Hand-over after the visit to the fisheries training college.

They need a small unmanned surface vessel that follows waypoints on fish ponds and between floating net cages, measures water quality, and radios the readings and a bow picture to the bank, a few hundred metres away. Today a student rows out with a hand meter. The college and its partner farms would take 20 a year. Cost matters a good deal: a lower-middle product, not a research instrument. Their workshop has saws, drills and a welding set, and students will do the repairs.

What it must do:
- Survey at 0.6 m/s for two hours, on 60 W from a 12.8 V supply, which suits their chargers.
- Creep sideways along a cage and turn on the spot.
- Carry 2 kg of probes and samples.
- Weigh no more than 25 kg ready to launch.
- Measure at most 1.2 m across in any direction, for the cage walkways, and 0.7 m high, for the pick-up's cover.
- Float in 200 mm of water at the pond's edge.
- Stand on a flat slipway without resting on its drives or probes.
- Stay afloat if a cage or boat knocks a hole in it.

Their four probes are given: acidity, oxygen, conductivity and temperature, each 12 mm in diameter and 120 mm long below a 16 mm cap. They are cleaned often, so each must come out by hand, without tools. The electronics should lift out as one unit for the bench.

It works outdoors in sun, rain and spray, on sheltered fresh water with ripples but no real waves. Whoever lifts it out must be able to stop all drives by hand, without the radio.

**Design reasoning**

**1. Loads from the pond and the slipway**

I set a design mass of 16.5 kg. With 2 kg of payload that is 18.5 kg, or 181 N. Three cases size the structure:
- I allow 30 N of thrust from a thruster, either way, about twice its running value.
- On rough ground one thruster and the opposite foot may carry the boat: 181 × 343 / (343 + 486) = 75 N at the thruster.
- Someone knocks the mast head with 50 N.

**2. A hull that can't fill**

Two pontoons would have to be made, and drag more sideways than ahead. A round hull behaves alike in every direction, and foam-filled lifebuoys can be bought: 720 mm outside, 440 mm inside, 90 mm high. Each displaces about 18 L (a 140 × 90 mm oval, 0.0099 m², round 1.82 m). One alone would go under with 18.5 kg, so I stack two. The lower one floats the boat, with help from tub and motors, and the upper one is reserve.

**3. Four thrusters for sideways travel**

Two stern thrusters steer but can't push sideways. Four stand at 90 degrees, 486 mm from the hull's axis, each pushing along the rim. An opposite pair drives the boat straight. Run against each other at 14 N each, the pair gives 2 × 14 × 0.486 = 13.6 N m to turn it on the spot. When a pair drives straight, its propellers' opposite hands cancel their torque.

**4. Propellers between surface and ground**

The shafts lie 62 mm above the soles of the feet. A 90 mm propeller spans 17 to 107 mm, and I estimate the waterline at 128 mm. A 120 mm propeller there would reach 122 mm and clear the ground by only 2 mm.

With a pitch of 48 mm it should need about 0.1 N m at 2,500 rpm for 14 N. A sealed 12 V pump motor gives that at 3 A without gears, and the driver's 5.8 A limit allows 0.2 N m. The motor's two sintered bushes carry the propeller. Their wear is to be tested.

Open blades could cut the fingers of whoever lifts the boat out or clears off weed, so each propeller runs in a guard that is screwed to the motor clamp. A duct with a 3 mm wall clears the tips by 3 mm. Water enters through thirty 7.5 mm slots ahead of the duct, about 8,400 mm² against the propeller's 6,360 mm², and leaves through a grille with gaps of the same width. Slots and grille lie 20 mm from the blades, as ISO 13857 asks for slots of 6 to 8 mm. The thrust that the guard costs is to be tested.

**5. Frames that open to let the rings in**

One-piece C-frames would slide on from outside, but all four would then have to come off before the deck could be lifted. Each station therefore has an upper and a lower welded half in 20 × 20 × 1 mm steel tube. Their uprights meet in the thruster carrier's 25 mm sleeves. The 2.6 mm of play there takes up welding error, and the screws then draw both uprights to one side.

With 75 N at the thruster, the two carrier arms see 75 × 98.5 / (2 × 434) = 8.5 MPa at their roots. With it on the guard's end, 108 mm off the middle, one arm sees 27 MPa; S235 yields at 235 MPa. M5 screws run in stainless crush tubes, so tightening doesn't flatten the thin walls.

**6. Clamping that bypasses rings and acrylic**

Plastic rings would creep under clamping. Aluminium pillars on four M8 rods hold deck and bottom plate 185.7 mm apart. The rings with their tapes take 181.2 mm, which leaves 4.5 mm for thicker ones. Stainless limiters carry the nuts' force past the 4 mm acrylic. Four outer rods locate the rings through welded-in polyethylene liners and end in rubber feet.

**7. A dry tub under a simple hatch**

Sealing the hatch itself would put hinges and a mast on the seal. A separate PETG tub hangs in an aluminium shelf and lifts out through the hatch. Standoffs stop the washers on its lid where the 7 mm sponge gasket is squeezed to 5 mm, so screw torque doesn't set the seal. All outside leads plug in on the white lid, and the tub's walls have no holes.

The opening under the 300 × 236 mm hatch clears the 268 × 216 mm lid, by only 1 mm at its tightest side, and the probe row beside it. A magnet holds it shut and lets go at about 22 N on the handle, so nobody can lift the boat by it. The mast stands on the hatch and keeps satellite receiver and compass away from the motors. The price is that a push of 22 × 204 / 328 = 14 N on its head, towards the hinges, opens the hatch and tips the compass; the tub stays sealed. The catch still needs a latch, or the mast a place on the deck. A bonded 120 mm disc spreads its load, to an estimated 18 MPa against acrylic's 70 MPa or so; the notch effect of its screw holes is to be worked out.

**8. Probes that come out by hand**

Four slotted tubes stand beside the tub, with rubber bushes that grip the probes. The tips reach 29 mm below the bottom plate's top face, in open water, and the guards end 29 mm above the ground.

The probes are only 0.18 kg of the 2 kg payload, and loose sample bottles would slide off the deck. Six cups of 75 mm PVC pipe therefore stand on it, in two rows of three on opposite sides, and each takes a 250 ml bottle. At about 0.28 kg for a full bottle, that makes 6 × 0.28 + 0.18 = 1.86 kg.

**9. Power, stop and leads**

A 12.8 V, 12 Ah lithium iron phosphate battery holds 154 Wh. Two hours at 60 W take 120 Wh, or 78%. One board carries four reversing bridges, and a bought single-board computer navigates. The sealed stop switch on deck is in series with the motor relay's coil.

Split glands let finished plugs through the deck and then grip the leads. Ties hold each thruster's wires at its motor, and the lengths between grips are too short to reach a propeller.

**Making 20 a year**

- Frames: sawn and drilled tube, TIG welded in jigs, zinc flake dipped and powder coated. Closed tubes have drain holes.
- Deck, hatch, plates, tray and the lids of tub and camera box: laser-cut acrylic. Shelf: laser-cut aluminium, anodised.
- Tub: vacuum formed, with 3 degrees of draft, on one simple tool.
- Motor clamps and mast collar: printed ASA, which stands sunlight. Battery cradle: printed PETG.
- Propellers and their guards, probe holder, mast foot, head, catch and camera box: sintered nylon. Injection moulds wouldn't pay at 20 to 80 pieces.
- Shaft adapters: turned stainless.
- Bottle cups: sawn PVC pipe, with a notch as a drain, glued to the deck.
- Bought: rings, motors, battery, computer, radios, probes, connectors, hinges and fasteners.

**Assembly and service**

1. Weld frames and carriers; line the rings' webs and join the rings on the outer rods.
2. Fill the tub: cradle, battery, then tray with boards.
3. Build up the bottom plate with lower frames, probe holder, rods, pillars and shelf.
4. Hang the tub, close its lid, insert the probes and plug in their leads.
5. Lower the rings over it, slide the carriers on loosely, and lower the finished deck.
6. Tighten pillars first, then sleeves, then outer rods.
7. Fit motor plates and thrusters, lead three thrusters' wires through the deck and thruster 2's up a pillar, and plug them in.

For service, open the hatch, pull the plugs, undo ten screws and lift out lid and tub. A thruster comes off with two screws once its leads are freed. Two more free the propeller's guard, which slides off aft when the blades stand upright.

**Check against the brief**

- Across: met, about 1,082 mm of 1,200 mm at the widest diagonal, from a propeller guard to the opposite motor plate.
- Height: met, 586 mm of 700 mm to the mast head.
- Mass: met at the 16.5 kg design figure. A piece-by-piece estimate is nearer 19.5 kg, also inside 25 kg, and would raise the ground load by about 16%; to be weighed.
- Payload, 2 kg: met for buoyancy, with cups for six 250 ml bottles; trim to be tested.
- Two hours at 60 W: met by a new battery; aged to 80%, it holds 123 Wh, only just enough, and must then be replaced. That 60 W gives 0.6 m/s is to be tested.
- Sideways travel and turning: met by layout; control and waypoint following to be tested.
- 200 mm of water: about 165 mm needed on the low side with payload, by estimate; to be tested.
- Slipway: clear on flat ground as drawn, with 7 mm under the clamps' ears, 11 mm under the propeller guards and 29 mm under the probe guards; weld error and the carriers' play on their screws are still to be taken off. On rough ground an ear usually touches first, but a stone higher than 11 mm can still meet a propeller guard. Whether the guard then bends onto its blades is to be tested.
- Afloat when holed: met, with foam-filled rings of about 36 L for 21.5 kg, the heavier estimate with payload.
- Probes by hand and electronics as one unit: met.
- Hand stop: met; the deck switch drops the relay of all four drives.
- Sun, rain and spray: to be tested.
- Radio range and bow picture: to be tested. One pair drives at 45 degrees to the camera's view; the power to drive along it on all four is to be worked out.
- Student repairs: saws, drills and welding set can remake frames and flat plates; printed, sintered, formed and turned parts must be stocked as spares.
- Cost: not costed; the parts must be priced before release.

The main trade-off is shallow propellers. At 16.5 kg only some 21 mm of water covers the tips, and a roll of atan(21 / 486) = 2.5 degrees brings one to the surface. By estimate, three full bottles on one side take another 4 mm or so from the far thrusters, so bottles are loaded in opposite pairs; all 2 kg at the probes would take 7 mm or so. That rules out waves, and whether the propellers draw air in ripples is open; if so, longer clamps and outer rods must set them deeper. Loose net strands and fine weed can still pass a guard's slots and foul the propeller, or clog the slots; the controller can sense a fouled propeller and stop the motor, but not clear it.

design.py (build123d, millimetres) builds the pieces and their assembly, and ends with product, the parts list, where each made piece names the folder of its shop programs. Its other words: bodies: what moves as one, the first standing still; joins: how the copies of a body hold; joints: a tree, each at 0 in the pose drawn; holds_by: the pair that keeps a setting, or hand, or load; stops: copies that meet at the end of a range; cables: drawn only; order: each copy with the way it comes from, and how far; show: about six seconds of the product at work; yearly: how many are made in a year; spec: the ratings, loads, sizes and flows of such a product; drives: what moves each axis; tools: tool points with their payload; balances: it walks, flies, swims or balances. Part 1 of 3:

FILE: design.py
"""Water quality monitoring surface vessel: two lifebuoy rings between a deck and a bottom plate, four thrusters on clamp frames."""
import functools
import math

from build123d import *


# ---- Standard sizes
PAN = {2.5: (5, 2.1), 3: (5.6, 2.4), 4: (8, 3.1), 5: (9.5, 3.7)}
NUTS = {3: (5.5, 2.4, 4), 4: (7, 3.2, 5), 5: (8, 4.7, 6.2), 8: (13, 6.8, 9.2)}
WASHERS = {3: (3.2, 7, 0.5), 4: (4.3, 9, 0.8), 5: (5.3, 10, 1), 8: (8.4, 16, 1.6)}
WIDE_4, WIDE_5, WIDE_8, WAVE_4 = (4.3, 12, 1), (5.3, 15, 1.2), (8.4, 20, 1.5), (4.3, 9, 0.5)  # ISO 7093, penny washer and DIN 137
W3, W4, W5, W8 = (WASHERS[m][2] for m in (3, 4, 5, 8))
THIN_NUT_8 = (8, 13, 4)  # ISO 4035
M3_HOLE, M4_HOLE, M5_HOLE, M6_HOLE, M8_HOLE = 3.4, 4.5, 5.5, 6.6, 9
RUBBER_T, RUBBER_FITTED = 1.5, 1.2  # rubber washers, free and squeezed
CUSHION_T, CUSHION_FITTED = 3, 2.4  # rubber washers on the acrylic plates, which take up the sheet's scatter and creep
TIE_W, TIE_T, TIE_HEAD = 3.6, 1.2, (6.4, 4.6, 6.2)  # nylon cable tie
WIRE, CORD, BATTERY_WIRE, MAST_CORD = 2.6, 3, 3.6, 4
M4_INSERT, INSERT_L, M3_INSERT, M3_INSERT_L = 5, 8, 4, 5  # heat-set insert holes

# ---- Hull
RING_OD, RING_ID, RING_H = 720, 440, 90
RING_SIDE_R = 36  # side arcs of the oval section
SEAM_W, SEAM_H = 1.2, 0.6  # the shell's parting line
RECESS_R, RECESS_W, RECESS_CORNER, RECESS_FILLET, RECESS_DRAFT = 322, 80, 30, 6, 5  # four rope recesses in each face
WEB_T, RECESS_EDGE = 16, 6
LINER_D, LINER_WALL, LINER_PROUD = 14, 2, 2  # each web is drilled from a template and lined with polyethylene pipe, welded to the skin on both faces
LINER_L = WEB_T + 2 * LINER_PROUD
TAPE_W, TAPE_T = 54, 0.3
PLATE_D, PLATE_T, THIN_PLATE_T = 620, 4, 3  # the deck's size; clear and white sheet
SKID_AT, SKID_L, SKID_W, SKID_CORNER = (15, 2), 290, 188, 10  # the bottom plate's middle shields the tub from stones
SKID_SLOTS, SKID_SLOT, SKID_PITCH = 8, (18, 140), 26  # water passes along the tub's floor
TAB_W, TAB_R, TAB_WINDOW, TAB_WINDOWS = 124, 240, 76, {90: (108, 186), 180: (142, 186), 270: (104, 186)}  # a tab for each frame
PILLAR_D, PILLAR_WALL, LOWER_PILLAR_L, UPPER_PILLAR_L, SHELF_T = 12, 1.5, 120, 60, 2.5  # tubes on the inner tie rods space plate, shelf and deck
MID = 158  # the middle of the frames, above the soles of the feet
RING_R, RING_W = (RING_OD + RING_ID) / 4, (RING_OD - RING_ID) / 2
STACK = (LOWER_PILLAR_L + SHELF_T + UPPER_PILLAR_L) / 2 + W8  # each plate's inner face, from MID
DECK_UNDER, DECK_TOP = MID + STACK, MID + STACK + PLATE_T
FLOOR_UNDER, FLOOR_TOP = MID - STACK - PLATE_T, MID - STACK
RING_Z = RING_H / 2 + TAPE_T  # each ring's middle, from the plane between them
RING_MID = DECK_UNDER - 2 * RING_Z  # the web nuts hold the rings up under the deck; 4.5 of room below takes thicker rings

# ---- Clamp frames: mirrored halves above and below, joined by the carrier's sleeves
TUBE, TUBE_WALL, TUBE_CORNER = 20, 1, 2
SLEEVE, SLEEVE_WALL, SLEEVE_CORNER, SLEEVE_L = 25, 1.2, 2.4, 70
UPRIGHT_NOSE, SLEEVE_MOUTH = 3, 0.6  # lead-in chamfers
SPARE_HOLE_Z = (45, 90)  # more holes up the upper uprights, from MID
ARM_Y = 50  # arms and uprights, each side of the station's middle
ARM_INNER_R, ARM_SCREW_R, UPRIGHT_R = 215, 226, 375
INNER_ROD_R, OUTER_ROD_R = 205, 343
INNER_ROD_L, OUTER_ROD_L, INNER_ROD_UP, OUTER_ROD_UP = 230, 320, 20, 52
UPRIGHT_GAP = 4  # each upright ends short of MID
FOOT_CAP_D, FOOT_CAP_H = 16, 14  # rubber feet on the outer tie rods keep thrusters and probes off the ground
SLEEVE_SCREW_Z = 22
# A fork enters its two sleeves with 2.2 to spare after coat and bore scatter, which takes 1 of error in each weldment.
# The screws then draw both uprights to the walls on the same side, so that the play is taken up without spreading the fork.
SLEEVE_PLAY = SLEEVE - 2 * SLEEVE_WALL - TUBE
# Each M5 screw of frames and carriers runs in a crush tube, which passes the plate or the sleeve's wall and the tube's near wall, and stands on its far wall
CRUSH_D, CRUSH_WALL, CRUSH_HOLE, CRUSH_CLEAR = 8, 1.2, 8.5, 9.6
CRUSH_L = TUBE - TUBE_WALL + PLATE_T + CUSHION_FITTED
CRUSH_END = CRUSH_L + TUBE_WALL - TUBE / 2  # its free end, from the square tube's axis
CARRIER_END_R, PLATE_SCREW_R = 532, (440, 518)
DRAIN, DRAIN_INSET = 6, 8  # at both ends of each closed tube's underside: weld gas, zinc dip and water pass
ROD_SPACER, SPACER_HOLE = (12, 1.5), 12.5  # diameter and wall; it drops into the cross piece from above and stands on its floor
SPACER_L = TUBE - TUBE_WALL
LIMITER_L = PLATE_T + CUSHION_FITTED  # a ring of the same tube leads each plate nut's force past the acrylic, into the pillar
ARM_Z = STACK + PLATE_T + TUBE / 2
ARM_L, UPRIGHT_L = UPRIGHT_R - ARM_INNER_R, ARM_Z - UPRIGHT_GAP
CROSS_L, TIE_L = 2 * ARM_Y - TUBE, 2 * ARM_Y - SLEEVE
CARRIER_START_R = UPRIGHT_R + SLEEVE / 2
CARRIER_L = CARRIER_END_R - CARRIER_START_R

# ---- Thrusters; z runs along the shaft from the middle of the clamp
MOTOR_PLATE_L, MOTOR_PLATE_W = 110, 120
MOTOR_R, MOTOR_DROP = 486, 82  # the shaft: from the hull's axis, and under the motor plate, so that the whole propeller runs under water
MOTOR_D, MOTOR_BACK, MOTOR_FRONT, MOTOR_WALL = 58, -50, 50, 2.5
MOTOR_SHOULDER, MOTOR_NOSE, MOTOR_NOSE_D, MOTOR_BOSS_D = 30, 44, 41, 18
CAN_D, CAN_FROM, CAN_TO, CAN_BORE = 45, -32, 34, 32  # a 775 can, seated in the housing over its whole length
SHAFT_D, SHAFT_FLAT, SHAFT_END = 4.97, 2, 68  # 5 mm pump shaft with a flat
SEAL_D, SEAL_W, SEAL_SQUEEZE = 12, 4, 0.25
OUTLET, LEAD_Y, MOTOR_TIE_Z = (24, 9, 3), 12, -38  # the two leads leave the motor's back, and are tied down on its top
CLAMP_SEAM_R, CLAMP_SEAM = 35, (1.2, 0.54)  # a groove round the motor in each face: width and depth
CLAMP_T, CLAMP_OD, CLAMP_W, CLAMP_WAIST, CLAMP_SCREW_X = 26, 82, 80, 72, 20
CLAMP_HEAD_H, CLAMP_TAPER_H = 27, 10  # the block under the plate, and its slope to the waist
CLAMP_LEG, CLAMP_BAR, CLAMP_WINDOW_R = 6, 20, 3  # water passes through the neck, between two legs and under the bar that holds the inserts
CLAMP_SLIT, EAR_W, EAR_Y, EAR_END = 3, 26, -47, -55  # pinch ears under the motor
ADAPTER_Z, ADAPTER_D, ADAPTER_L, ADAPTER_BORE, ADAPTER_DEPTH = 53, 12, 20, 5, 16
SEAT_D, SEAT_L, RELIEF_D, RELIEF_W, STUD_D, STUD_L, ADAPTER_CHAMFER = 6, 13, 3.8, 1.85, 5, 23, 0.5
SET_SCREW_Z, SET_SCREW_L, PIN_D, PIN_HOLE, PIN_L, PIN_Z = 7, 4, 2, 1.98, 12, 22.5
HUB_D, HUB_L, HUB_BORE, DOG_W, DOG_DEPTH = 18, 14, 6.3, 2.3, 4
PROP_PITCH, PROP_POSE = 48, 90  # the blades stand upright, so that the guard's lugs pass them
BLADE = [(7, 12, 3.2), (15, 18, 2.8), (23, 21, 2.4), (31, 19, 2), (39, 13, 1.7), (45, 4, 1.4)]  # radius, chord, thickness
# Propeller guard: slots and grille lie 20 from the blades
GUARD_R, GUARD_WALL, GUARD_END, GUARD_SLOT, GUARD_RIB, GUARD_RINGS, GUARD_SPOKES = 51, 3, 108, 7.5, 2, 3, 8
GUARD_HOOP, GUARD_DUCT, GUARD_SLOTS = 4, 55, 30  # the side slots run from the hoop on the clamp to the duct
GUARD_SCREW_R, GUARD_LUG = 35, (10, 12)
SIDES = (1, -1, -1, 1)  # all four propellers lie aft of their clamps; 1 is right-handed
MOTOR_PLATE_Z = MID - TUBE / 2 - PLATE_T
MOTOR_Z = MOTOR_PLATE_Z - MOTOR_DROP

# ---- Ties that hold the thrusters' wires
CROSS_TIE_Y = {0: 25, 2: -24}  # on the upper cross pieces of the first and third stations
UPRIGHT_TIE_Z = 222  # on the first station's upright
PILLAR_TIE_Z, LOWER_TIE_R, LOWER_TIE_Z = (160, 95), (270, 320), 98  # down the second station's pillar, and along its lower frame

# ---- Hatch: it keeps spray out of the well; the tub beneath has a sealed lid of its own
HATCH_L, HATCH_W, HATCH_Y, HATCH_CORNER, HATCH_GAP = 300, 236, 6, 4, 0.5
LEDGE_W, LEDGE_LAP, LEDGE_END = (12, 16), (3, 5), 80  # at the sides and the front: the hatch lies on a clear strip
HINGE_X, HINGE_L, HINGE_W, HINGE_T, HINGE_KNUCKLE, HINGE_PIN, HINGE_HOLE = 100, 56, 28, 1.2, 5.2, 2.8, (9, 22)
HANDLE_Y, HANDLE_SPAN, HANDLE_H, HANDLE_WIRE, HANDLE_FOOT, HANDLE_HOLE_Y = -80, 62, 22, 5, (14, 32, 1.5), 11  # the hatch's pull; the boat is carried by its frames
# The catch is a magnet of about 15 N: a pull of 22 N at the handle opens the hatch, so that the boat can't be lifted by it.
CATCH_AT, CATCH_D, CATCH_H, CATCH_ARM = (45, -123), 18, 9, 20
CATCH_FOOT, CATCH_SCREW_X, CATCH_EDGE = (28, 10, 3), 10, 1.5
MAGNET_D, MAGNET_H, MAGNET_PLAY, MAGNET_GAP, STRIKE_D, STRIKE_T = 12, 3, 0.3, 0.3, 16, 1.5
MAGNET_Z = STRIKE_T + MAGNET_GAP
HATCH_GLAND_AT, HATCH_GLAND_HOLE = (-75, 48), 12.2
HATCH_OPEN = 101  # the mast then leans on the far tie rod
HINGE_Y = HATCH_Y + HATCH_W / 2 + HATCH_GAP / 2

# ---- Mast; heights from the deck's top
MAST_D, MAST_WALL, MAST_L, MAST_PLAY = 25, 2, 280, 0.3
FOOT_L, FOOT_W, FOOT_T, FOOT_BOSS_D, FOOT_BOSS_H, FOOT_SPIGOT, FOOT_SCREWS = 76, 44, 7, 33, 2, 35, (60, 28)
BACKING_D = 120  # a clear disc under the hatch spreads the mast's moment
COLLAR_D, COLLAR_L, COLLAR_CAP, COLLAR_PEG = 30, 22, 6, 12
HEAD_D, HEAD_WALL, BOWL_H, BOWL_LIP, LID_H, LID_EDGE = 60, 2, 23, 3, 13, 8
RECEIVER_D, RECEIVER_H = 50, 8
SPOUT_R, SPOUT_ANGLE, SPOUT_D, SPOUT_BORE = 21.5, 240, 16, 11.7  # the lead's plug passes the spout
LEAD_SLEEVE_D, LEAD_SLEEVE_BORE, LEAD_SLEEVE_L, LEAD_SLEEVE_IN = 12, 4.2, 75, 8  # slit, laid round the lead and pushed into the spout
LEAD_PLUG_D, LEAD_PLUG_L, LEAD_PLUG_Z = 10, 40, 158
LEAD_PLUG_R = (MAST_D + LEAD_PLUG_D) / 2
MAST_Z = FOOT_T + FOOT_BOSS_H
HEAD_Z = MAST_Z + MAST_L + COLLAR_CAP

# ---- Deck fittings
ANTENNA_AT = [(-60, -182), (90, -172)]
ANTENNA_D, ANTENNA_L, ANTENNA_BASE_D, ANTENNA_BASE_L = 13, 146, 10, 40
ANTENNA_JOINTS, ANTENNA_RIVET_Z, ANTENNA_RIVET_D = (11, 30), 35, 3  # coupling sleeve and knuckle
SMA_D, SMA_HOLE, SMA_L, SMA_NUT = 6.35, 6.5, 12, 2  # SMA bulkhead, 1/4-36
DECK_GLAND_AT, DECK_GLAND_D, DECK_GLAND_HOLE = [(-186, 38), (120, 160)], 25, 25.3  # the plugs pass the hole; a split gland then closes on their leads
DECK_GLAND_FLATS, DECK_GLAND_L, DECK_GLAND_NUT, DECK_GLAND_LEAD_R = 29, 20, 5, 6  # it hangs under the deck, and grips each lead in a hole of its own
DECK_GLAND_LEADS = [range(30, 360, 60), (45, 225)]  # where the wires lie round each gland's axis
CHARGE_AT, CHARGE_HOLE = (-125, 160), 12.2
BOW = 225  # the camera looks out between the two near frames
BOX_R, BOX_L, BOX_W, BOX_H, BOX_WALL, BOX_CORNER = 228, 52, 78, 19, 2, 4
NOSE_L, NOSE_W, BOX_EAVE = 14, 46, 2
BOX_SCREWS = [(x, y) for x in (-18, 8) for y in (-27, 27)]
BOX_LEAD_X, BOX_LEAD_Z, BOX_LEAD_SLOT = (-10, -4.5, 1), 10, 3.2  # the leads are laid in from above
PANEL_DEPTH, PANEL_H, NOSE_PANEL, SHOULDER_PANEL = 0.7, 12, (-11.5, 12), (29.5, 9)  # sunk panels in its front faces: place and width
CAMERA_Y, CAMERA_SIZE = 6, (22, 18, 12)
CLIP_ANGLE, CLIP_REACH, CLIP_W, CLIP_T = 132, 13, 10, 1
BOOT = [(32, 4.5), (48, 9), (64, 14), (80, 16), (98, 14), (113, 8), (122, 0)]  # along the boot, radius
BOOT_NECK, BOOT_START, BOOT_WALL = 9, -10, 0.8
CREASE_ANGLE, CREASE_W, CREASE_H, CREASE_X = 30, 1.6, 0.7, (40, 116)
BUTTON_X, BUTTON_D, BUTTON_TRAVEL = 80, 22, 2  # the switch fills the boot, and its button lies right under the top
SADDLE_L, SADDLE_W, SADDLE_T = 36, 20, 12  # the boot's flat sole is bonded to a clear block on the deck
BOOT_SOLE = TUBE + CLIP_T + BOOT_NECK / 2 - SADDLE_T
CUP_D, CUP_WALL, CUP_H, CUP_R, CUP_DRAIN = 75, 2.2, 60, 262, (10, 4)  # pipe cups for 250 ml sample bottles
CUP_ANGLES = [side + lean for side in (135, 315) for lean in (-17.5, 0, 17.5)]  # two opposite rows, so that full bottles balance

# ---- Dry tub: it hangs in a shelf and lifts out through the hatch
TUB_AT, TUB_L, TUB_W, TUB_H, TUB_CORNER, TUB_DRAFT, TUB_FILLET, TUB_WALL, TUB_SHEET = (-12, 4), 232, 180, 123, 22, 3, 10, 1.5, 4
FLANGE, FLANGE_HOLE, LID_CORNER = 18, 8, 10
SHELF_PLAY, SHELF_RIM, SHELF_ARM, SHELF_FILLET = 1.5, 19, 22, 6
CLINCH_D, CLINCH_L = 7.1, 12  # the standoffs pass flange and lid, and the washers seat on them; the lid bears only the gasket, which is left 5 of its 7
SCREW_INSET, SCREW_X, SCREW_Y = 7, (-90, 0, 90), (-45, 45)
GASKET_T, GASKET_W = 7, 7  # very soft EPDM sponge: about 65 N at 29%
FLANGE_L, FLANGE_W = TUB_L + 2 * FLANGE, TUB_W + 2 * FLANGE
SHELF_Z = FLOOR_TOP + W8 + LOWER_PILLAR_L
TUB_Z = SHELF_Z + SHELF_T + TUB_WALL - TUB_H
LID_TOP = SHELF_Z + CLINCH_L
LID_Z = LID_TOP - THIN_PLATE_T

# ---- Every lead plugs in on the tub's lid; places from the tub's middle
SOCKETS = {"thruster 1": (42, 58, 90), "thruster 2": (10, 58, 90), "thruster 3": (-86, 33, 180), "thruster 4": (-86, 3, 180),
           "stop": (-86, -27, 180), "camera": (-86, -57, 180), "receiver": (-18, 20, 0), "charge": (-22, 58, 90)}  # x, y and the way that the plug points
SOCKET_D, SOCKET_FLATS, SOCKET_PLAY, SOCKET_TAIL, SOCKET_NUT = 13, 12, 0.2, 13, (17, 4)  # 13 mm circular connector
SOCKET_FLANGE, SOCKET_NOSE, SOCKET_BORE = (19, 2), (15, 11), 9
PLUG_RING, PLUG_D, PLUG_H, PLUG_ARM = (19, 12), 15, 23, 30
COAX_AT = [(88, y) for y in (-39, -13, 13, 39)] + [(40, -66), (66, -66)]  # four probes, two antennas
COAX_GRIP, COAX_L = 5, 17
VENT_AT, VENT_HOLE = (0, -66), 12.2  # membrane vent, M12 x 1.5
TOGGLE_AT, TOGGLE_HOLE, TOGGLE_PIVOT, TOGGLE_TILT, TOGGLE_TABS = (-40, -62), 12.2, 7.8, 11, (-9.5, 0)

# ---- What the tub holds; places from its middle
CRADLE_T, RAIL_W, POST_D, POSTS = 3, 16, 12, (176, 124)
BATTERY_L, BATTERY_W, BATTERY_H, FENCE_T, FENCE_H = 142, 132, 38, 2.4, 12  # eight 32700 cells, lying flat
PAD_X, PAD_L, PAD_W, PAD_T, PAD_FITTED = 56, 80, 16, 6, 4
TRAY_L, TRAY_W, TRAY_CORNER = 218, 166, 18
NOTCH_X, NOTCH_Y, NOTCH_W, NOTCH_CORNER = 79, 30, 32, 6  # a finger goes in at each end; air and the battery's leads pass too
TRAY_WINDOW_X, TRAY_WINDOW_Y, TRAY_WINDOW = (-25, 25), -32, (36, 70)  # air passes under the control board
POST_H = CRADLE_T + BATTERY_H + PAD_FITTED
CRADLE_Z = TUB_Z + TUB_WALL
TRAY_Z = CRADLE_Z + POST_H
TRAY_TOP = TRAY_Z + PLATE_T
STANDOFF_L, PI_STANDOFF_L, PCB_T = 10, 20, 1.6  # the computer's plugs pass over the probe interface
BOARD_Z, PI_Z = TRAY_TOP + STANDOFF_L, TRAY_TOP + PI_STANDOFF_L
BOARD_L, BOARD_W, BOARD_CORNER, BOARD_AT, BOARD_HOLE = 150, 100, 3, (0, -32), 3.2
BOARD_HOLES = [(x, y) for x in (-70, 0, 70) for y in (-45, 45)]
MOTOR_PLUG_X, MOTOR_PLUG_Y = (52.5, 17.5, -52.5, -17.5), 42  # thrusters 1 to 4
PLUGS = {"battery": (54, -43), "charge": (36, -44), "switch": (24, -44), "stop": (12, -44), "computer": (-68, -28), "fan": (-39, -45)}
PI_AT, PI_L, PI_W = (-34, 52), 85, 56
PI_HOLES = [(x, y) for x in (-39, 19) for y in (-24.5, 24.5)]  # Raspberry Pi, 58 x 49
PI_USB_Y, PI_ETHERNET_Y, USB_PLUG_L = (1, 19), -17.75, 35  # Raspberry Pi 3 B+
PI_HEADER_AT, PI_PINS, PI_PIN_PITCH = (-10, 24.5), 40, 2.54  # two rows; pin 1 lies inboard, at the end away from the USB sockets
PI_FEED_PINS, PI_5V_PINS, PI_I2C_PINS = (4, 6, 8, 10), (2,), (3, 5)  # 5 V in, ground and the serial line; 5 V out; SDA and SCL
INTERFACE_AT, INTERFACE_L, INTERFACE_W = (45, 52), 62, 56
INTERFACE_HOLES = [(x, y) for x in (-27, 27) for y in (-24, 24)]
PROBE_SOCKETS = [(22, y) for y in (-16.5, -5.5, 5.5, 16.5)]  # beyond the ends of the USB plugs
RADIO_AT, MODEM_AT, RADIO_SIZE = (86, -20), (100, -20), (12, 52, 22)
FAN_AT, FAN, FAN_T, FAN_BORE, FAN_HUB, FAN_HOLE = (-92, -20), 30, 10, 28, 16, 26  # blows the tub's air down along its wetted walls and floor
FAN_HOLES = [(-12, 12), (12, -12)]

# ---- Probes: a row of guard tubes beside the tub, from which each is drawn by hand through the hatch
SONDE_X, PROBE_Y, SONDE_SCREW_Y, SONDE_BASE = 137, (-60, -26, 26, 60), 80, (28, 176, 4)
PROBE_D, PROBE_L, PROBE_CAP_D, PROBE_CAP_L = 12, 120, 16, 34
WELL_D, WELL_WALL, WELL_H, WELL_DEPTH, WELL_PLAY, WELL_DRAIN = 21, 2, 89, 36, 1, 8  # height and depth from the bottom plate's top
WELL_PORT, WELL_PORTS = 9, [(-19.5, 25, 0), (-19.5, 25, 90), (44, 64, 0)]  # slots: width; height, length and facing
BUSH_HOLE, BUSH_LIP, BUSH_BORE, BUSH_OD, BUSH_HEAD = 15, 3, 11.5, 20, 2  # a rubber bush grips each probe

UP = (Align.CENTER, Align.CENTER, Align.MIN)
DOWN = (Align.CENTER, Align.CENTER, Align.MAX)
FLIP = Rot(180, 0, 0)


def polar(r, angle):
    return r * math.cos(math.radians(angle)), r * math.sin(math.radians(angle))


def grid(length, width):
    return [(x * length / 2, y * width / 2) for x in (-1, 1) for y in (-1, 1)]


def turned(points, angle):
    return [tuple((Rot(0, 0, angle) * Pos(*p)).position)[:2] for p in points]


def all_round(points):
    return [p for k in range(4) for p in turned(points, 90 * k)]


# ---- Hull pieces
def ring_section(inset):
    """Four arcs, drawn about the section's own middle."""
    reach = RING_W / 2 - RING_SIDE_R
    crown = (reach ** 2 + RING_H ** 2 / 4 - RING_SIDE_R ** 2) / (RING_H - 2 * RING_SIDE_R)
    dx, dy = polar(RING_SIDE_R - inset, math.degrees(math.atan2(crown - RING_H / 2, reach)))
    x, a, b = reach + dx, RING_W / 2 - inset, RING_H / 2 - inset
    with BuildSketch() as section:
        with BuildLine():
            for s in (1, -1):
                ThreePointArc((s * x, -s * dy), (s * a, 0), (s * x, s * dy))
                ThreePointArc((s * x, s * dy), (0, s * b), (-s * x, s * dy))
        make_face()
    return section.sketch


def ring_recess():
    with BuildPart() as recess:
        with BuildSketch(Plane.XY.offset(WEB_T / 2)):
            with Locations((RECESS_R + RING_W / 2, 0)):
                RectangleRounded(RING_W, RECESS_W, RECESS_CORNER)
        extrude(amount=RING_H / 2, taper=-RECESS_DRAFT)
        fillet(recess.faces().sort_by(Axis.Z)[0].edges(), RECESS_FILLET)
    return recess.part


def ring_seam():
    """It is dressed off under the tapes."""
    with BuildPart() as seam:
        Cylinder(RING_OD / 2 + SEAM_H, SEAM_W)
        Cylinder(RING_OD / 2 - SEAM_H, SEAM_W, mode=Mode.SUBTRACT)
        with PolarLocations(RING_OD / 2, 4, 45):
            Box(RING_W, TAPE_W + 1, RING_H, mode=Mode.SUBTRACT)
    return seam.part


def make_ring():
    section, recess, seam = ring_section(0), ring_recess(), ring_seam()
    with BuildPart() as ring:
        with BuildSketch(Plane.XZ.rotated((0, 0, 45))):
            with Locations((RING_R, 0)):
                add(section)
        revolve(axis=Axis.Z)
        with PolarLocations(0, 4):
            add(recess, mode=Mode.SUBTRACT)
            add(recess, rotation=(180, 0, 0), mode=Mode.SUBTRACT)
        skin = ring.faces().filter_by(lambda f: f.geom_type == GeomType.TORUS and f.area > 1500)
        rims = {e for f in ring.faces() if f not in skin for e in f.edges()}
        fillet([e for e in skin.edges() if e in rims], RECESS_EDGE)
        add(seam)
        with PolarLocations(OUTER_ROD_R, 4):
            Cylinder(LINER_D / 2, RING_H, mode=Mode.SUBTRACT)
    return ring.part


def make_band():
    outer, inner = ring_section(-TAPE_T), ring_section(0)
    with BuildPart() as band:
        with BuildSketch(Plane.XZ.rotated((0, 0, -15))):
            with Locations((RING_R, 0)):
                add(outer)
                add(inner, mode=Mode.SUBTRACT)
        revolve(axis=Axis.Z, revolution_arc=30)
        Box(2 * RING_OD, TAPE_W, 2 * RING_H, mode=Mode.INTERSECT)
    return band.part


ARM_HOLES = all_round([(ARM_SCREW_R, -ARM_Y), (ARM_SCREW_R, ARM_Y)])
ROD_HOLES = all_round([(INNER_ROD_R, 0)])
BOX_HOLES = turned([(BOX_R + x, y) for x, y in BOX_SCREWS], BOW)
DECK_SCREWS = [(s * HINGE_X + t * HINGE_HOLE[1], HINGE_Y + HINGE_HOLE[0]) for s in (-1, 1) for t in (-1, 1)]
CATCH_SCREWS = [(CATCH_AT[0] + s * CATCH_SCREW_X, CATCH_AT[1] + CATCH_ARM) for s in (-1, 1)]
HATCH_SCREWS = [(s * HINGE_X + t * HINGE_HOLE[1], HINGE_Y - HINGE_HOLE[0]) for s in (-1, 1) for t in (-1, 1)]
HANDLE_HOLES = [(x, HANDLE_Y + y) for x, y in grid(HANDLE_SPAN, 2 * HANDLE_HOLE_Y)]
SONDE_SCREWS = [(SONDE_X, s * SONDE_SCREW_Y) for s in (-1, 1)]
LID_SCREWS = [(x, s * (FLANGE_W / 2 - SCREW_INSET)) for s in (-1, 1) for x in SCREW_X] + [(s * (FLANGE_L / 2 - SCREW_INSET), y) for s in (-1, 1) for y in SCREW_Y]


def deck_outline():
    with BuildSketch() as flat:
        Circle(PLATE_D / 2)
        with Locations((0, HATCH_Y)):
            RectangleRounded(HATCH_L + 2 * HATCH_GAP, HATCH_W + 2 * HATCH_GAP, HATCH_CORNER + HATCH_GAP, mode=Mode.SUBTRACT)
        for d, places in [(CRUSH_CLEAR, ARM_HOLES), (SPACER_HOLE, ROD_HOLES), (SMA_HOLE, ANTENNA_AT), (DECK_GLAND_HOLE, DECK_GLAND_AT), (CHARGE_HOLE, [CHARGE_AT]),
                          (M4_HOLE, BOX_HOLES), (M3_HOLE, DECK_SCREWS)]:
            with Locations(*places):
                Circle(d / 2, mode=Mode.SUBTRACT)
    return flat.sketch


def make_deck():
    outline = deck_outline()
    with BuildPart() as deck:
        extrude(outline, amount=PLATE_T)
    return deck.part


def hatch_outline():
    with BuildSketch() as flat:
        with Locations((0, HATCH_Y)):
            RectangleRounded(HATCH_L, HATCH_W, HATCH_CORNER)
        for d, places in [(M4_HOLE, HANDLE_HOLES), (M3_HOLE, HATCH_SCREWS + CATCH_SCREWS + grid(*FOOT_SCREWS)), (HATCH_GLAND_HOLE, [HATCH_GLAND_AT])]:
            with Locations(*places):
                Circle(d / 2, mode=Mode.SUBTRACT)
    return flat.sketch


def make_hatch():
    outline = hatch_outline()
    with BuildPart() as hatch:
        extrude(outline, amount=PLATE_T)
    return hatch.part


def make_hatch_ledge():
    side, front, middle = HATCH_L / 2 - LEDGE_LAP[0], HATCH_Y - HATCH_W / 2 + LEDGE_LAP[1], (Align.CENTER, Align.MAX)
    with BuildPart() as ledge:
        with BuildSketch() as flat:
            with Locations((0, LEDGE_END)):
                Rectangle(2 * (side + LEDGE_W[0]), LEDGE_END - front + LEDGE_W[1], align=middle)
                Rectangle(2 * side, LEDGE_END - front, align=middle, mode=Mode.SUBTRACT)
            fillet(flat.vertices(), HATCH_CORNER)
        extrude(amount=PLATE_T)
    return ledge.part


def make_bottom_plate():
    with BuildPart() as plate:
        with BuildSketch() as flat:
            with Locations(SKID_AT):
                Rectangle(SKID_L, SKID_W)
            Rectangle(2 * TAB_R, TAB_W)
            Rectangle(TAB_W, 2 * TAB_R)
            for angle, (start, end) in TAB_WINDOWS.items():
                with Locations(Rot(0, 0, angle) * Pos((start + end) / 2, 0)):
                    Rectangle(end - start, TAB_WINDOW, mode=Mode.SUBTRACT)
            fillet(flat.vertices(), SKID_CORNER)
            with Locations((0, SKID_AT[1])), GridLocations(SKID_PITCH, 0, SKID_SLOTS, 1):
                SlotOverall(SKID_SLOT[1], SKID_SLOT[0], rotation=90, mode=Mode.SUBTRACT)
            for d, places in [(CRUSH_CLEAR, ARM_HOLES), (SPACER_HOLE, ROD_HOLES), (WELL_D + WELL_PLAY, [(SONDE_X, y) for y in PROBE_Y]), (M4_HOLE, SONDE_SCREWS)]:
                with Locations(*places):
                    Circle(d / 2, mode=Mode.SUBTRACT)
        extrude(amount=PLATE_T)
    return plate.part


def round_tube(d, wall, length):
    with BuildPart() as tube:
        Cylinder(d / 2, length, align=UP)
        Hole(d / 2 - wall)
    return tube.part


def make_lower_pillar():
    return round_tube(PILLAR_D, PILLAR_WALL, LOWER_PILLAR_L)


def make_upper_pillar():
    return round_tube(PILLAR_D, PILLAR_WALL, UPPER_PILLAR_L)


def make_plate_limiter():
    return round_tube(*ROD_SPACER, LIMITER_L)


def make_web_liner():
    return round_tube(LINER_D, LINER_WALL, LINER_L)


# ---- Frame pieces
def tube_section(size=TUBE, wall=TUBE_WALL, corner=TUBE_CORNER):
    with BuildSketch() as section:
        RectangleRounded(size, size, corner)
        RectangleRounded(size - 2 * wall, size - 2 * wall, corner - wall, mode=Mode.SUBTRACT)
    return section.sketch


def make_arm():
    section = Plane.YZ * tube_section()
    with BuildPart() as arm:
        extrude(section, amount=ARM_L + TUBE)
        split(bisect_by=Plane((ARM_L, 0, 0), z_dir=(-1, 0, 1)))
        with Locations((ARM_SCREW_R - ARM_INNER_R, 0, 0)):
            Hole(M5_HOLE / 2)
            Cylinder(CRUSH_HOLE / 2, TUBE, align=DOWN, mode=Mode.SUBTRACT)
    return arm.part


def upright_tube(side, spare_holes):
    """The crush tube enters from that side of y; two bevels at the free end lead the fork into the sleeves."""
    section, tip = tube_section(), TUBE / 2 - UPRIGHT_NOSE
    with BuildPart() as upright:
        extrude(section, amount=UPRIGHT_L + TUBE)
        split(bisect_by=Plane((0, 0, UPRIGHT_L), z_dir=(1, 0, -1)))
        for s in (-1, 1):
            split(bisect_by=Plane((0, s * tip, 0), z_dir=(0, -s, 1)))
        with Locations(Plane((0, 0, SLEEVE_SCREW_Z - UPRIGHT_GAP), z_dir=(0, side, 0))):
            Hole(M5_HOLE / 2)
            Cylinder(CRUSH_HOLE / 2, TUBE, align=UP, mode=Mode.SUBTRACT)
        for z in spare_holes:
            with Locations(Plane.XZ * Pos(0, z - UPRIGHT_GAP)):
                Hole(M5_HOLE / 2)
    return upright.part


def make_upright():
    return upright_tube(-1, SPARE_HOLE_Z)


def make_lower_upright():
    return upright_tube(1, ())


def drains(length):
    return [(0, s * (length / 2 - DRAIN_INSET), 0) for s in (-1, 1)]


def make_cross_piece():
    """It is welded in with its drains down, in the lower frames too."""
    section = Plane.XZ * tube_section()
    with BuildPart() as cross:
        extrude(section, amount=CROSS_L / 2, both=True)
        Hole(M8_HOLE / 2)
        Cylinder(SPACER_HOLE / 2, TUBE, align=UP, mode=Mode.SUBTRACT)
        with Locations(*drains(CROSS_L)):
            Cylinder(DRAIN / 2, TUBE, align=DOWN, mode=Mode.SUBTRACT)
    return cross.part


def make_sleeve():
    """The crush tubes pass its -y wall, and the uprights bear on its +y wall."""
    section = tube_section(SLEEVE, SLEEVE_WALL, SLEEVE_CORNER)
    with BuildPart() as sleeve:
        extrude(section, amount=SLEEVE_L / 2, both=True)
        chamfer([e for end in sleeve.faces().filter_by(Plane.XY) for e in end.inner_wires()[0].edges()], SLEEVE_MOUTH)
        with Locations(*[Plane.XZ * Pos(0, s * SLEEVE_SCREW_Z) for s in (-1, 1)]):
            Hole(M6_HOLE / 2)
            Cylinder(CRUSH_CLEAR / 2, SLEEVE, align=UP, mode=Mode.SUBTRACT)
    return sleeve.part


def make_carrier_tie():
    section = Plane.XZ * tube_section()
    with BuildPart() as tie:
        extrude(section, amount=TIE_L / 2, both=True)
        with Locations(*drains(TIE_L)):
            Cylinder(DRAIN / 2, TUBE, align=DOWN, mode=Mode.SUBTRACT)
    return tie.part


def make_carrier_arm():
    section = Plane.YZ * tube_section()
    with BuildPart() as arm:
        extrude(section, amount=CARRIER_L)
        with Locations(*[(r - CARRIER_START_R, 0, 0) for r in PLATE_SCREW_R]):
            Hole(M5_HOLE / 2)
            Cylinder(CRUSH_HOLE / 2, TUBE, align=DOWN, mode=Mode.SUBTRACT)
    return arm.part


def make_rod_spacer():
    return round_tube(*ROD_SPACER, SPACER_L)


def make_crush_tube():
    return round_tube(CRUSH_D, CRUSH_WALL, CRUSH_L)


def make_rubber_foot():
    with BuildPart() as foot:
        Cylinder(FOOT_CAP_D / 2, FOOT_CAP_H, align=UP)
        fillet(foot.edges().group_by(Axis.Z)[0], 2)
        with Locations((0, 0, DECK_TOP + TUBE + OUTER_ROD_UP - OUTER_ROD_L)):  # 5% under the rod
            Cylinder(7.6 / 2, FOOT_CAP_H, align=UP, mode=Mode.SUBTRACT)
    return foot.part


# ---- Thruster pieces
def make_motor_plate():
    """Its origin lies over the motor's shaft, x outward."""
    with BuildPart() as plate:
        with BuildSketch():
            with Locations((CARRIER_END_R - MOTOR_PLATE_L / 2 - MOTOR_R, 0)):
                RectangleRounded(MOTOR_PLATE_L, MOTOR_PLATE_W, 2)
            with Locations(*[(r - MOTOR_R, s * ARM_Y) for r in PLATE_SCREW_R for s in (-1, 1)]):
                Circle(CRUSH_CLEAR / 2, mode=Mode.SUBTRACT)
            with Locations((-CLAMP_SCREW_X, 0), (CLAMP_SCREW_X, 0)):
                Circle(M4_HOLE / 2, mode=Mode.SUBTRACT)
        extrude(amount=PLATE_T)
    return plate.part


def clamp_window():
    with BuildSketch() as window:
        Rectangle(CLAMP_WAIST - 2 * CLAMP_LEG, MOTOR_DROP - CLAMP_BAR, align=(Align.CENTER, Align.MIN))
        Circle(CLAMP_OD / 2, mode=Mode.SUBTRACT)
        fillet(window.vertices(), CLAMP_WINDOW_R)
    return window.sketch


def make_motor_clamp():
    window, shoulder = clamp_window(), MOTOR_DROP - CLAMP_HEAD_H
    waist = shoulder - CLAMP_TAPER_H
    with BuildPart() as clamp:
        with BuildSketch():
            Circle(CLAMP_OD / 2)
            Polygon((CLAMP_WAIST / 2, 0), (CLAMP_WAIST / 2, waist), (CLAMP_W / 2, shoulder), (CLAMP_W / 2, MOTOR_DROP),
                    (-CLAMP_W / 2, MOTOR_DROP), (-CLAMP_W / 2, shoulder), (-CLAMP_WAIST / 2, waist), (-CLAMP_WAIST / 2, 0), align=None)
            with Locations((0, EAR_END / 2)):
                RectangleRounded(EAR_W, -EAR_END, 2)
                Rectangle(CLAMP_SLIT, -EAR_END, mode=Mode.SUBTRACT)
            Circle(MOTOR_D / 2, mode=Mode.SUBTRACT)
            add(window, mode=Mode.SUBTRACT)
        extrude(amount=CLAMP_T / 2, both=True)
        with BuildSketch(Plane.XY.offset(CLAMP_T / 2), Plane.XY.offset(-CLAMP_T / 2)):
            Circle(CLAMP_SEAM_R + CLAMP_SEAM[0] / 2)
            Circle(CLAMP_SEAM_R - CLAMP_SEAM[0] / 2, mode=Mode.SUBTRACT)
        extrude(amount=CLAMP_SEAM[1], both=True, mode=Mode.SUBTRACT)
        with Locations((-GUARD_SCREW_R, 0), (GUARD_SCREW_R, 0)):  # the guard's screws
            Hole(M4_HOLE / 2)
        with Locations(Plane.YZ * Pos(EAR_Y, 0)):
            Hole(M5_HOLE / 2)
        with Locations(*[Pos(s * CLAMP_SCREW_X, MOTOR_DROP, 0) * Rot(-90, 0, 0) for s in (-1, 1)]):
            Hole(M4_INSERT / 2, INSERT_L + 2)
    return clamp.part


def make_motor_housing():
    r, wall = MOTOR_D / 2, MOTOR_WALL
    with BuildPart() as housing:
        with BuildSketch(Plane.XZ) as side:
            Polygon((0, MOTOR_BACK), (r, MOTOR_BACK), (r, MOTOR_SHOULDER), (MOTOR_NOSE_D / 2, MOTOR_NOSE), (MOTOR_BOSS_D / 2, MOTOR_NOSE), (MOTOR_BOSS_D / 2 - 1, MOTOR_FRONT), (0, MOTOR_FRONT), align=None)
            fillet(side.vertices().group_by(Axis.X)[-1], 5)
        revolve(axis=Axis.Z)
        with BuildSketch(Plane.XZ):  # the terminals' room, the can's seat and the seal's pocket
            Polygon((0, MOTOR_BACK + wall), (r - wall - 1, MOTOR_BACK + wall), (r - wall, MOTOR_BACK + 2 * wall), (r - wall, CAN_FROM), (CAN_D / 2, CAN_FROM), (CAN_D / 2, CAN_TO),
                    (SEAL_D / 2, CAN_TO), (SEAL_D / 2, CAN_TO + SEAL_W), (SHAFT_D / 2 + 1, CAN_TO + SEAL_W), (SHAFT_D / 2 + 1, MOTOR_FRONT), (0, MOTOR_FRONT), align=None)
        revolve(axis=Axis.Z, mode=Mode.SUBTRACT)
        with Locations((0, LEAD_Y, MOTOR_BACK)):  # potted outlet of the leads
            Box(*OUTLET, align=DOWN)
    return housing.part


def make_motor_stator():  # can with magnets and two sintered bushes
    r, bush = CAN_D / 2, SHAFT_D / 2 + 0.02
    with BuildPart() as stator:
        with BuildSketch(Plane.XZ):
            Polygon((bush, CAN_FROM), (r, CAN_FROM), (r, CAN_TO), (bush, CAN_TO), (bush, CAN_TO - 5), (5, CAN_TO - 5), (5, CAN_TO - 2), (r - 1.5, CAN_TO - 2), (r - 1.5, CAN_TO - 12),
                    (CAN_BORE / 2, CAN_TO - 12), (CAN_BORE / 2, CAN_FROM + 23), (r - 1.5, CAN_FROM + 23), (r - 1.5, CAN_FROM + 2), (5, CAN_FROM + 2), (5, CAN_FROM + 5), (bush, CAN_FROM + 5), align=None)
        revolve(axis=Axis.Z)
    return stator.part


def make_motor_rotor():  # shaft, commutator and armature
    r, core = SHAFT_D / 2, CAN_BORE / 2 - 0.5
    with BuildPart() as rotor:
        with BuildSketch(Plane.XZ):
            Polygon((0, CAN_FROM - 2), (r, CAN_FROM - 2), (r, CAN_FROM + 5.1), (4, CAN_FROM + 5.1), (4, CAN_FROM + 18), (core, CAN_FROM + 25), (core, CAN_TO - 14), (4, CAN_TO - 8),
                    (4, CAN_TO - 5.1), (r, CAN_TO - 5.1), (r, SHAFT_END), (0, SHAFT_END), align=None)
        revolve(axis=Axis.Z)
        with Locations((0, SHAFT_FLAT + r, ADAPTER_Z + 2)):
            Box(SHAFT_D, SHAFT_D, SHAFT_END, align=UP, mode=Mode.SUBTRACT)
    return rotor.part


def make_motor_seal():
    with BuildPart() as seal:
        with Locations((0, 0, CAN_TO)):
            Cylinder(SEAL_D / 2 + SEAL_SQUEEZE, SEAL_W, align=UP)
            Hole(SHAFT_D / 2 - SEAL_SQUEEZE)
    return seal.part


def make_adapter():
    c, seat, end = ADAPTER_CHAMFER, ADAPTER_L + SEAT_L, ADAPTER_L + STUD_L
    with BuildPart() as adapter:
        with BuildSketch(Plane.XZ):
            Polygon((0, ADAPTER_DEPTH + 0.3 * ADAPTER_BORE), (ADAPTER_BORE / 2, ADAPTER_DEPTH), (ADAPTER_BORE / 2, c), (ADAPTER_BORE / 2 + c, 0), (ADAPTER_D / 2 - c, 0), (ADAPTER_D / 2, c),
                    (ADAPTER_D / 2, ADAPTER_L - c), (ADAPTER_D / 2 - c, ADAPTER_L), (SEAT_D / 2, ADAPTER_L), (SEAT_D / 2, seat - c), (SEAT_D / 2 - c, seat), (RELIEF_D / 2, seat),
                    (RELIEF_D / 2, seat + RELIEF_W), (STUD_D / 2, seat + RELIEF_W), (STUD_D / 2, end - c), (STUD_D / 2 - c, end), (0, end), align=None)
        revolve(axis=Axis.Z)
        with Locations(Pos(0, 0, SET_SCREW_Z) * Rot(-90, 0, 0)):  # M3, onto the shaft's flat
            Cylinder(3 / 2, ADAPTER_D, align=UP, mode=Mode.SUBTRACT)
        with Locations(Plane.XZ * Pos(0, PIN_Z)):
            Hole(PIN_HOLE / 2)
    return adapter.part


def propeller(hand):
    with BuildPart() as blade:
        for r, chord, thick in BLADE:
            with BuildSketch(Plane.YZ.offset(r)):
                with Locations((0, HUB_L / 2)):
                    Ellipse(chord / 2, thick / 2, rotation=hand * math.degrees(math.atan(PROP_PITCH / (2 * math.pi * r))))
        loft()
    with BuildPart() as prop:
        Cylinder(HUB_D / 2, HUB_L, align=UP)
        chamfer(prop.edges().filter_by(GeomType.CIRCLE), 1)
        with PolarLocations(0, 2):
            add(blade.part)
        Hole(HUB_BORE / 2)
        Box(DOG_W, PIN_L + 1, DOG_DEPTH, align=UP, mode=Mode.SUBTRACT)  # takes the drive pin
    return prop.part


def make_right_propeller():
    return propeller(1)


def make_left_propeller():
    return propeller(-1)


def make_propeller_guard():
    """It stands on the clamp's aft face: slots for the inflow, a duct round the propeller and a grille behind it."""
    bore, start, pitch = GUARD_R - GUARD_WALL, CLAMP_T / 2, GUARD_SLOT + GUARD_RIB
    reach = bore + 1 - GUARD_SCREW_R
    with BuildPart() as guard:
        with Locations((0, 0, start)):
            Cylinder(GUARD_R, GUARD_END - start, align=UP)
            Cylinder(bore, GUARD_END - start, align=UP, mode=Mode.SUBTRACT)
        with Locations((0, 0, start + GUARD_HOOP)), PolarLocations(GUARD_R - GUARD_WALL / 2, GUARD_SLOTS, 180 / GUARD_SLOTS):
            Box(2 * GUARD_WALL, GUARD_SLOT, GUARD_DUCT - start - GUARD_HOOP, align=UP, mode=Mode.SUBTRACT)
        with BuildSketch(Plane.XY.offset(GUARD_END - GUARD_WALL)):
            for k in range(GUARD_RINGS):
                Circle(bore - GUARD_SLOT - k * pitch)
                Circle(bore - (k + 1) * pitch, mode=Mode.SUBTRACT)
            Circle(bore - GUARD_SLOT - GUARD_RINGS * pitch)
            with PolarLocations((bore + 1) / 2, GUARD_SPOKES):
                Rectangle(bore + 1, GUARD_RIB)
        extrude(amount=GUARD_WALL)
        with BuildSketch(Plane.XY.offset(start)):  # two lugs hold the inserts
            with Locations((-GUARD_SCREW_R, 0), (GUARD_SCREW_R, 0)):
                Circle(GUARD_LUG[0] / 2)
            with Locations((-GUARD_SCREW_R - reach / 2, 0), (GUARD_SCREW_R + reach / 2, 0)):
                Rectangle(reach, GUARD_LUG[0])
        extrude(amount=GUARD_LUG[1])
        with Locations((-GUARD_SCREW_R, 0, start), (GUARD_SCREW_R, 0, start)):
            Cylinder(M4_INSERT / 2, INSERT_L + 2, align=UP, mode=Mode.SUBTRACT)
    return guard.part


# ---- Hatch fittings
def hinge_leaf(side, knuckles):
    pitch, width = HINGE_L / 5, HINGE_W / 2 - HINGE_KNUCKLE / 2 - 0.2
    with BuildPart() as leaf:
        with Locations((0, side * (HINGE_W - width) / 2, 0)):
            Box(HINGE_L, width, HINGE_T, align=UP)
        for k in knuckles:
            x, wide = (k - 2) * pitch, pitch - 0.15 * (0 < k < 4)
            with Locations((x, side * (HINGE_KNUCKLE / 4 + 0.1), 0)):
                Box(wide, HINGE_KNUCKLE / 2 + 0.2, HINGE_T, align=UP)
            with Locations((x, 0, HINGE_KNUCKLE / 2)):
                Cylinder(HINGE_KNUCKLE / 2, wide, rotation=(0, 90, 0))
        with Locations(*[(t * HINGE_HOLE[1], side * HINGE_HOLE[0], 0) for t in (-1, 1)]):
            Hole(M3_HOLE / 2)
        with Locations((0, 0, HINGE_KNUCKLE / 2)):  # the pin is tight in the deck's leaf
            Cylinder(HINGE_PIN / 2 + 0.03 * (side < 0), HINGE_L, rotation=(0, 90, 0), mode=Mode.ADD if side > 0 else Mode.SUBTRACT)
    return leaf.part


def make_deck_leaf():
    return hinge_leaf(1, (0, 2, 4))


def make_hatch_leaf():
    return hinge_leaf(-1, (1, 3))


def make_handle():
    x, top = HANDLE_SPAN / 2, HANDLE_H - HANDLE_WIRE / 2
    with BuildPart() as handle:
        with BuildLine():
            FilletPolyline((-x, 0, 1), (-x, 0, top), (x, 0, top), (x, 0, 1), radius=14)
        with BuildSketch(Plane((-x, 0, 1))):
            Circle(HANDLE_WIRE / 2)
        sweep()
        with BuildSketch():
            with Locations((-x, 0), (x, 0)):
                RectangleRounded(*HANDLE_FOOT[:2], 5)
            with Locations(*grid(HANDLE_SPAN, 2 * HANDLE_HOLE_Y)):
                Circle(M3_HOLE / 2, mode=Mode.SUBTRACT)
        extrude(amount=HANDLE_FOOT[2])
    return handle.part

def make_catch():
    """Its foot is screwed to the hatch, and its nose holds the magnet over the strike on the deck; the origin lies on the deck, under the magnet."""
    length, width, thick = CATCH_FOOT
    with BuildPart() as catch:
        with BuildSketch(Plane.XY.offset(MAGNET_Z)):
            Circle(CATCH_D / 2)
            Rectangle(width, CATCH_ARM + width / 2, align=(Align.CENTER, Align.MIN))
        extrude(amount=CATCH_H - MAGNET_Z)
        chamfer(catch.edges().group_by(Axis.Z)[-1], CATCH_EDGE)
        with BuildSketch():
            with Locations((0, CATCH_ARM)):
                RectangleRounded(length, width, 2)
                with Locations((-CATCH_SCREW_X, 0), (CATCH_SCREW_X, 0)):
                    Circle(M3_HOLE / 2, mode=Mode.SUBTRACT)
        extrude(amount=thick)
        with Locations((0, 0, MAGNET_Z)):
            Cylinder((MAGNET_D + MAGNET_PLAY) / 2, MAGNET_H, align=UP, mode=Mode.SUBTRACT)
    return catch.part


def make_catch_magnet():
    with BuildPart() as magnet:
        Cylinder(MAGNET_D / 2, MAGNET_H, align=UP)
        chamfer(magnet.edges().filter_by(GeomType.CIRCLE), 0.2)
    return magnet.part


def make_catch_strike():
    with BuildPart() as strike:
        Cylinder(STRIKE_D / 2, STRIKE_T, align=UP)
    return strike.part


# ---- Mast pieces
def make_mast_foot():
    with BuildPart() as foot:
        with BuildSketch():
            RectangleRounded(FOOT_L, FOOT_W, 2)
        extrude(amount=FOOT_T)
        Cylinder(FOOT_BOSS_D / 2, MAST_Z, align=UP)
        Cylinder(MAST_D / 2 - MAST_WALL - MAST_PLAY / 2, MAST_Z + FOOT_SPIGOT, align=UP)
        chamfer(foot.edges().group_by(Axis.Z)[-1], 1)
        with Locations(*grid(*FOOT_SCREWS)):  # screwed from below
            Cylinder(M3_INSERT / 2, FOOT_T - 0.9, align=UP, mode=Mode.SUBTRACT)
    return foot.part


def make_mast_backing():
    with BuildPart() as backing:
        with BuildSketch():
            Circle(BACKING_D / 2)
            with Locations(*grid(*FOOT_SCREWS)):
                Circle(M3_HOLE / 2, mode=Mode.SUBTRACT)
        extrude(amount=THIN_PLATE_T)
    return backing.part


def make_mast():
    with BuildPart() as mast:
        Cylinder(MAST_D / 2, MAST_L, align=UP)
        Hole(MAST_D / 2 - MAST_WALL)
    return mast.part


def make_mast_collar():
    """Its top face lies at z = 0."""
    with BuildPart() as collar:
        Cylinder(COLLAR_D / 2, COLLAR_L, align=DOWN)
        with Locations((0, 0, -COLLAR_CAP)):
            Cylinder((MAST_D + MAST_PLAY) / 2, COLLAR_L, align=DOWN, mode=Mode.SUBTRACT)
        chamfer(collar.edges().group_by(Axis.Z)[0], 0.6)
        Hole((COLLAR_PEG + MAST_PLAY) / 2)  # takes the head's peg
    return collar.part


def make_head_bowl():
    r, lip, ledge = HEAD_D / 2, HEAD_D / 2 - HEAD_WALL - MAST_PLAY / 2, BOWL_H - 1
    with BuildPart() as bowl:
        with BuildSketch(Plane.XZ):
            Polygon((0, -COLLAR_CAP), (COLLAR_PEG / 2 - 0.6, -COLLAR_CAP), (COLLAR_PEG / 2, 0.6 - COLLAR_CAP), (COLLAR_PEG / 2, 0), (COLLAR_D / 2 + 1, 0), (r, ledge - 2), (r, BOWL_H), (lip, BOWL_H),
                    (lip, BOWL_H + BOWL_LIP), (lip - HEAD_WALL, BOWL_H + BOWL_LIP), (lip - HEAD_WALL, ledge), (RECEIVER_D / 2 - 1, ledge), (RECEIVER_D / 2 - 1, ledge - 3),
                    (COLLAR_D / 2 - 1, HEAD_WALL), (0, HEAD_WALL), align=None)
        revolve(axis=Axis.Z)
        with Locations((SPOUT_R, 0, 0)):  # spout for the lead
            Cylinder(SPOUT_D / 2, ledge, align=UP)
            Cylinder(SPOUT_BORE / 2, ledge, align=UP, mode=Mode.SUBTRACT)
    return bowl.part


def make_head_lid():
    with BuildPart() as lid:
        Cylinder(HEAD_D / 2, LID_H, align=UP)
        fillet(lid.edges().group_by(Axis.Z)[-1], LID_EDGE)
        with BuildSketch(Plane.XZ) as room:
            Rectangle(HEAD_D / 2 - HEAD_WALL, LID_H - HEAD_WALL, align=(Align.MIN, Align.MIN))
            fillet(room.vertices().group_by(Axis.X)[-1].sort_by(Axis.Y)[-1], LID_EDGE - HEAD_WALL)
        revolve(axis=Axis.Z, mode=Mode.SUBTRACT)
    return lid.part


def make_receiver():
    with BuildPart() as receiver:
        Cylinder(RECEIVER_D / 2, RECEIVER_H, align=UP)
        fillet(receiver.edges().group_by(Axis.Z)[-1], 3)
    return receiver.part


def make_lead_sleeve():  # its slit closes up
    with BuildPart() as sleeve:
        Cylinder(LEAD_SLEEVE_D / 2, LEAD_SLEEVE_L, align=DOWN)
        chamfer(sleeve.edges().filter_by(GeomType.CIRCLE), 1)
        Hole(LEAD_SLEEVE_BORE / 2)
    return sleeve.part


def make_lead_plug():
    with BuildPart() as joint:
        Cylinder(LEAD_PLUG_D / 2, LEAD_PLUG_L, align=UP)
        chamfer(joint.edges().filter_by(GeomType.CIRCLE), 2)
        Hole(2)
    return joint.part


# ---- Deck fittings
def make_antenna():
    with BuildPart() as antenna:
        with BuildSketch(Plane.XZ) as side:
            Polygon((SMA_D / 2, 0), (ANTENNA_BASE_D / 2, 0), (ANTENNA_BASE_D / 2 + 0.5, ANTENNA_BASE_L), (ANTENNA_D / 2, ANTENNA_BASE_L + 2), (ANTENNA_D / 2, ANTENNA_L),
                    (0, ANTENNA_L), (0, 7), (SMA_D / 2, 7), align=None)
            fillet(side.vertices().group_by(Axis.Y)[-1].sort_by(Axis.X)[-1], 5)
        revolve(axis=Axis.Z)
        with BuildSketch(Plane.XZ):
            with Locations(*[(ANTENNA_BASE_D / 2 + 0.5, z) for z in ANTENNA_JOINTS]):
                Rectangle(2, 0.8)
        revolve(axis=Axis.Z, mode=Mode.SUBTRACT)
        with Locations((0, 0, ANTENNA_RIVET_Z)):
            Cylinder(ANTENNA_RIVET_D / 2, ANTENNA_BASE_D + 2, rotation=(0, 90, 0))
    return antenna.part


def hexagon(flats, height, z=0):
    with BuildPart() as prism:
        with BuildSketch(Plane.XY.offset(z)):
            RegularPolygon(flats / 2, 6, major_radius=False)
        extrude(amount=height)
    return prism.part


def make_antenna_jack():
    flange = hexagon(8, -2)
    with BuildPart() as jack:
        add(flange)
        Cylinder(SMA_D / 2, SMA_L, align=UP)
        Cylinder(2.2, 12, align=DOWN)
    return jack.part


def rubber_bush(hole, panel, bore, outside, head):
    """The panel lies between z = 0 and z = panel."""
    with BuildPart() as bush:
        with Locations((0, 0, panel)):
            Cylinder(outside / 2, head, align=UP)
            Cylinder(hole / 2 + 0.3, panel, align=DOWN)
        fillet(bush.edges().group_by(Axis.Z)[-1], 0.4 * head)
        Cone(hole / 2 - 0.8, hole / 2 + 0.8, 4, align=DOWN)  # barb under the panel
        Hole(bore / 2)
    return bush.part


def split_gland(angles, cord):
    """Its shoulder seats under the deck at z = 0; its halves, cap and slit insert are drawn as one"""
    body, cap = hexagon(DECK_GLAND_FLATS, -5), hexagon(DECK_GLAND_FLATS, -8, -6)
    with BuildPart() as gland:
        Cylinder(DECK_GLAND_FLATS / 2 - 0.5, DECK_GLAND_L, align=DOWN)
        fillet(gland.edges().group_by(Axis.Z)[0], 4)
        add([body, cap])
        Cylinder(DECK_GLAND_D / 2, PLATE_T + DECK_GLAND_NUT + 1, align=UP)
        with Locations(*[polar(DECK_GLAND_LEAD_R, angle) for angle in angles]):
            Hole(WIRE / 2)
        if cord:
            Hole(cord / 2)
    return gland.part


def make_deck_gland():
    return split_gland(DECK_GLAND_LEADS[0], CORD)


def make_thruster_gland():
    return split_gland(DECK_GLAND_LEADS[1], None)


def tie_outline(width, corner, grow):
    """Taut round a square or round host, and two wires on its +y side."""
    flat, r = width / 2 - corner, corner + grow
    shoulder, wire = Vector(flat, flat), Vector(WIRE / 2, (width + WIRE) / 2)
    span = wire - shoulder
    lean = Vector(polar(1, math.degrees(math.atan2(span.Y, span.X) - math.acos((corner - WIRE / 2) / span.length))))
    with BuildSketch() as outline:
        with BuildLine():
            foot = RadiusArc((flat, -flat - r), (flat + r, -flat), -r)
            top = RadiusArc(wire + lean * (WIRE / 2 + grow), wire + (0, WIRE / 2 + grow), -WIRE / 2 - grow)
            side = RadiusArc((flat + r, flat), shoulder + lean * r, -r)
            for start, end in [((0, -flat - r), foot @ 0), (foot @ 1, side @ 0)] * bool(flat) + [(side @ 1, top @ 0), (top @ 1, (0, (top @ 1).Y))]:
                Line(start, end)
            mirror(about=Plane.YZ)
        make_face()
    return outline.sketch


def cable_tie(width, corner):
    """Its host runs along z; its tail is cut flush."""
    outside, bundle = tie_outline(width, corner, TIE_T), tie_outline(width, corner, 0)
    with BuildPart() as tie:
        with BuildSketch():
            add(outside)
            add(bundle, mode=Mode.SUBTRACT)
        extrude(amount=TIE_W / 2, both=True)
        with Locations((0, -(width + TIE_T) / 2)):
            Box(*TIE_HEAD, align=(Align.CENTER, Align.MAX, Align.CENTER))
    return tie.part


def make_frame_cable_tie():
    return cable_tie(TUBE, TUBE_CORNER)


def make_pillar_cable_tie():
    return cable_tie(PILLAR_D, PILLAR_D / 2)


def make_motor_cable_tie():
    return cable_tie(MOTOR_D, MOTOR_D / 2)


def make_charge_socket():
    with BuildPart() as socket:
        Cylinder(8, 5, align=UP)  # head under its rubber cap
        fillet(socket.edges().group_by(Axis.Z)[-1], 1.5)
        with Locations((9, 0, 1)):
            Box(8, 6, 2, align=UP)
        Cylinder(6, 10, align=DOWN)
        Cylinder(4.5, 24, align=DOWN)
    return socket.part


def box_outline(grow):
    with BuildSketch() as outline:
        RectangleRounded(BOX_L + 2 * grow, BOX_W + 2 * grow, BOX_CORNER + grow)
        with Locations((BOX_L / 2, 0)):
            RectangleRounded(2 * (NOSE_L + grow), NOSE_W + 2 * grow, BOX_CORNER + grow)
    return outline.sketch


def make_camera_box():
    outside, room = box_outline(0), box_outline(-BOX_WALL)
    with BuildPart() as box:
        extrude(outside, amount=BOX_H)
        extrude(Pos(0, 0, BOX_WALL) * room, amount=BOX_H, mode=Mode.SUBTRACT)
        with Locations(*BOX_SCREWS):
            Cylinder(3.8, BOX_H, align=UP)
            Hole(M3_HOLE / 2)
        with Locations((BOX_L / 2 + NOSE_L, CAMERA_Y, BOX_WALL)):  # the camera's window
            Box(4 * BOX_WALL, CAMERA_SIZE[1] + 0.4, CAMERA_SIZE[2] + 0.3, align=UP, mode=Mode.SUBTRACT)
        for side, places in ((1, BOX_LEAD_X), (-1, BOX_LEAD_X[:1])):  # three leads come in, and the thruster's wire goes on
            with BuildSketch(Plane.XZ):
                with Locations(*[(x, BOX_H) for x in places]):
                    SlotCenterToCenter(2 * (BOX_H - BOX_LEAD_Z), BOX_LEAD_SLOT, rotation=90)
            extrude(amount=side * BOX_W, mode=Mode.SUBTRACT)
        for x, y, width in [(BOX_L / 2 + NOSE_L, *NOSE_PANEL), *[(BOX_L / 2, s * SHOULDER_PANEL[0], SHOULDER_PANEL[1]) for s in (-1, 1)]]:
            with Locations((x, y, BOX_H / 2)):
                Box(2 * PANEL_DEPTH, width, PANEL_H, mode=Mode.SUBTRACT)
    return box.part


def make_camera_lid():
    outline = box_outline(BOX_EAVE)
    with BuildPart() as lid:
        with BuildSketch():
            add(outline)
            with Locations(*BOX_SCREWS):
                Circle(M3_HOLE / 2, mode=Mode.SUBTRACT)
        extrude(amount=THIN_PLATE_T)
    return lid.part
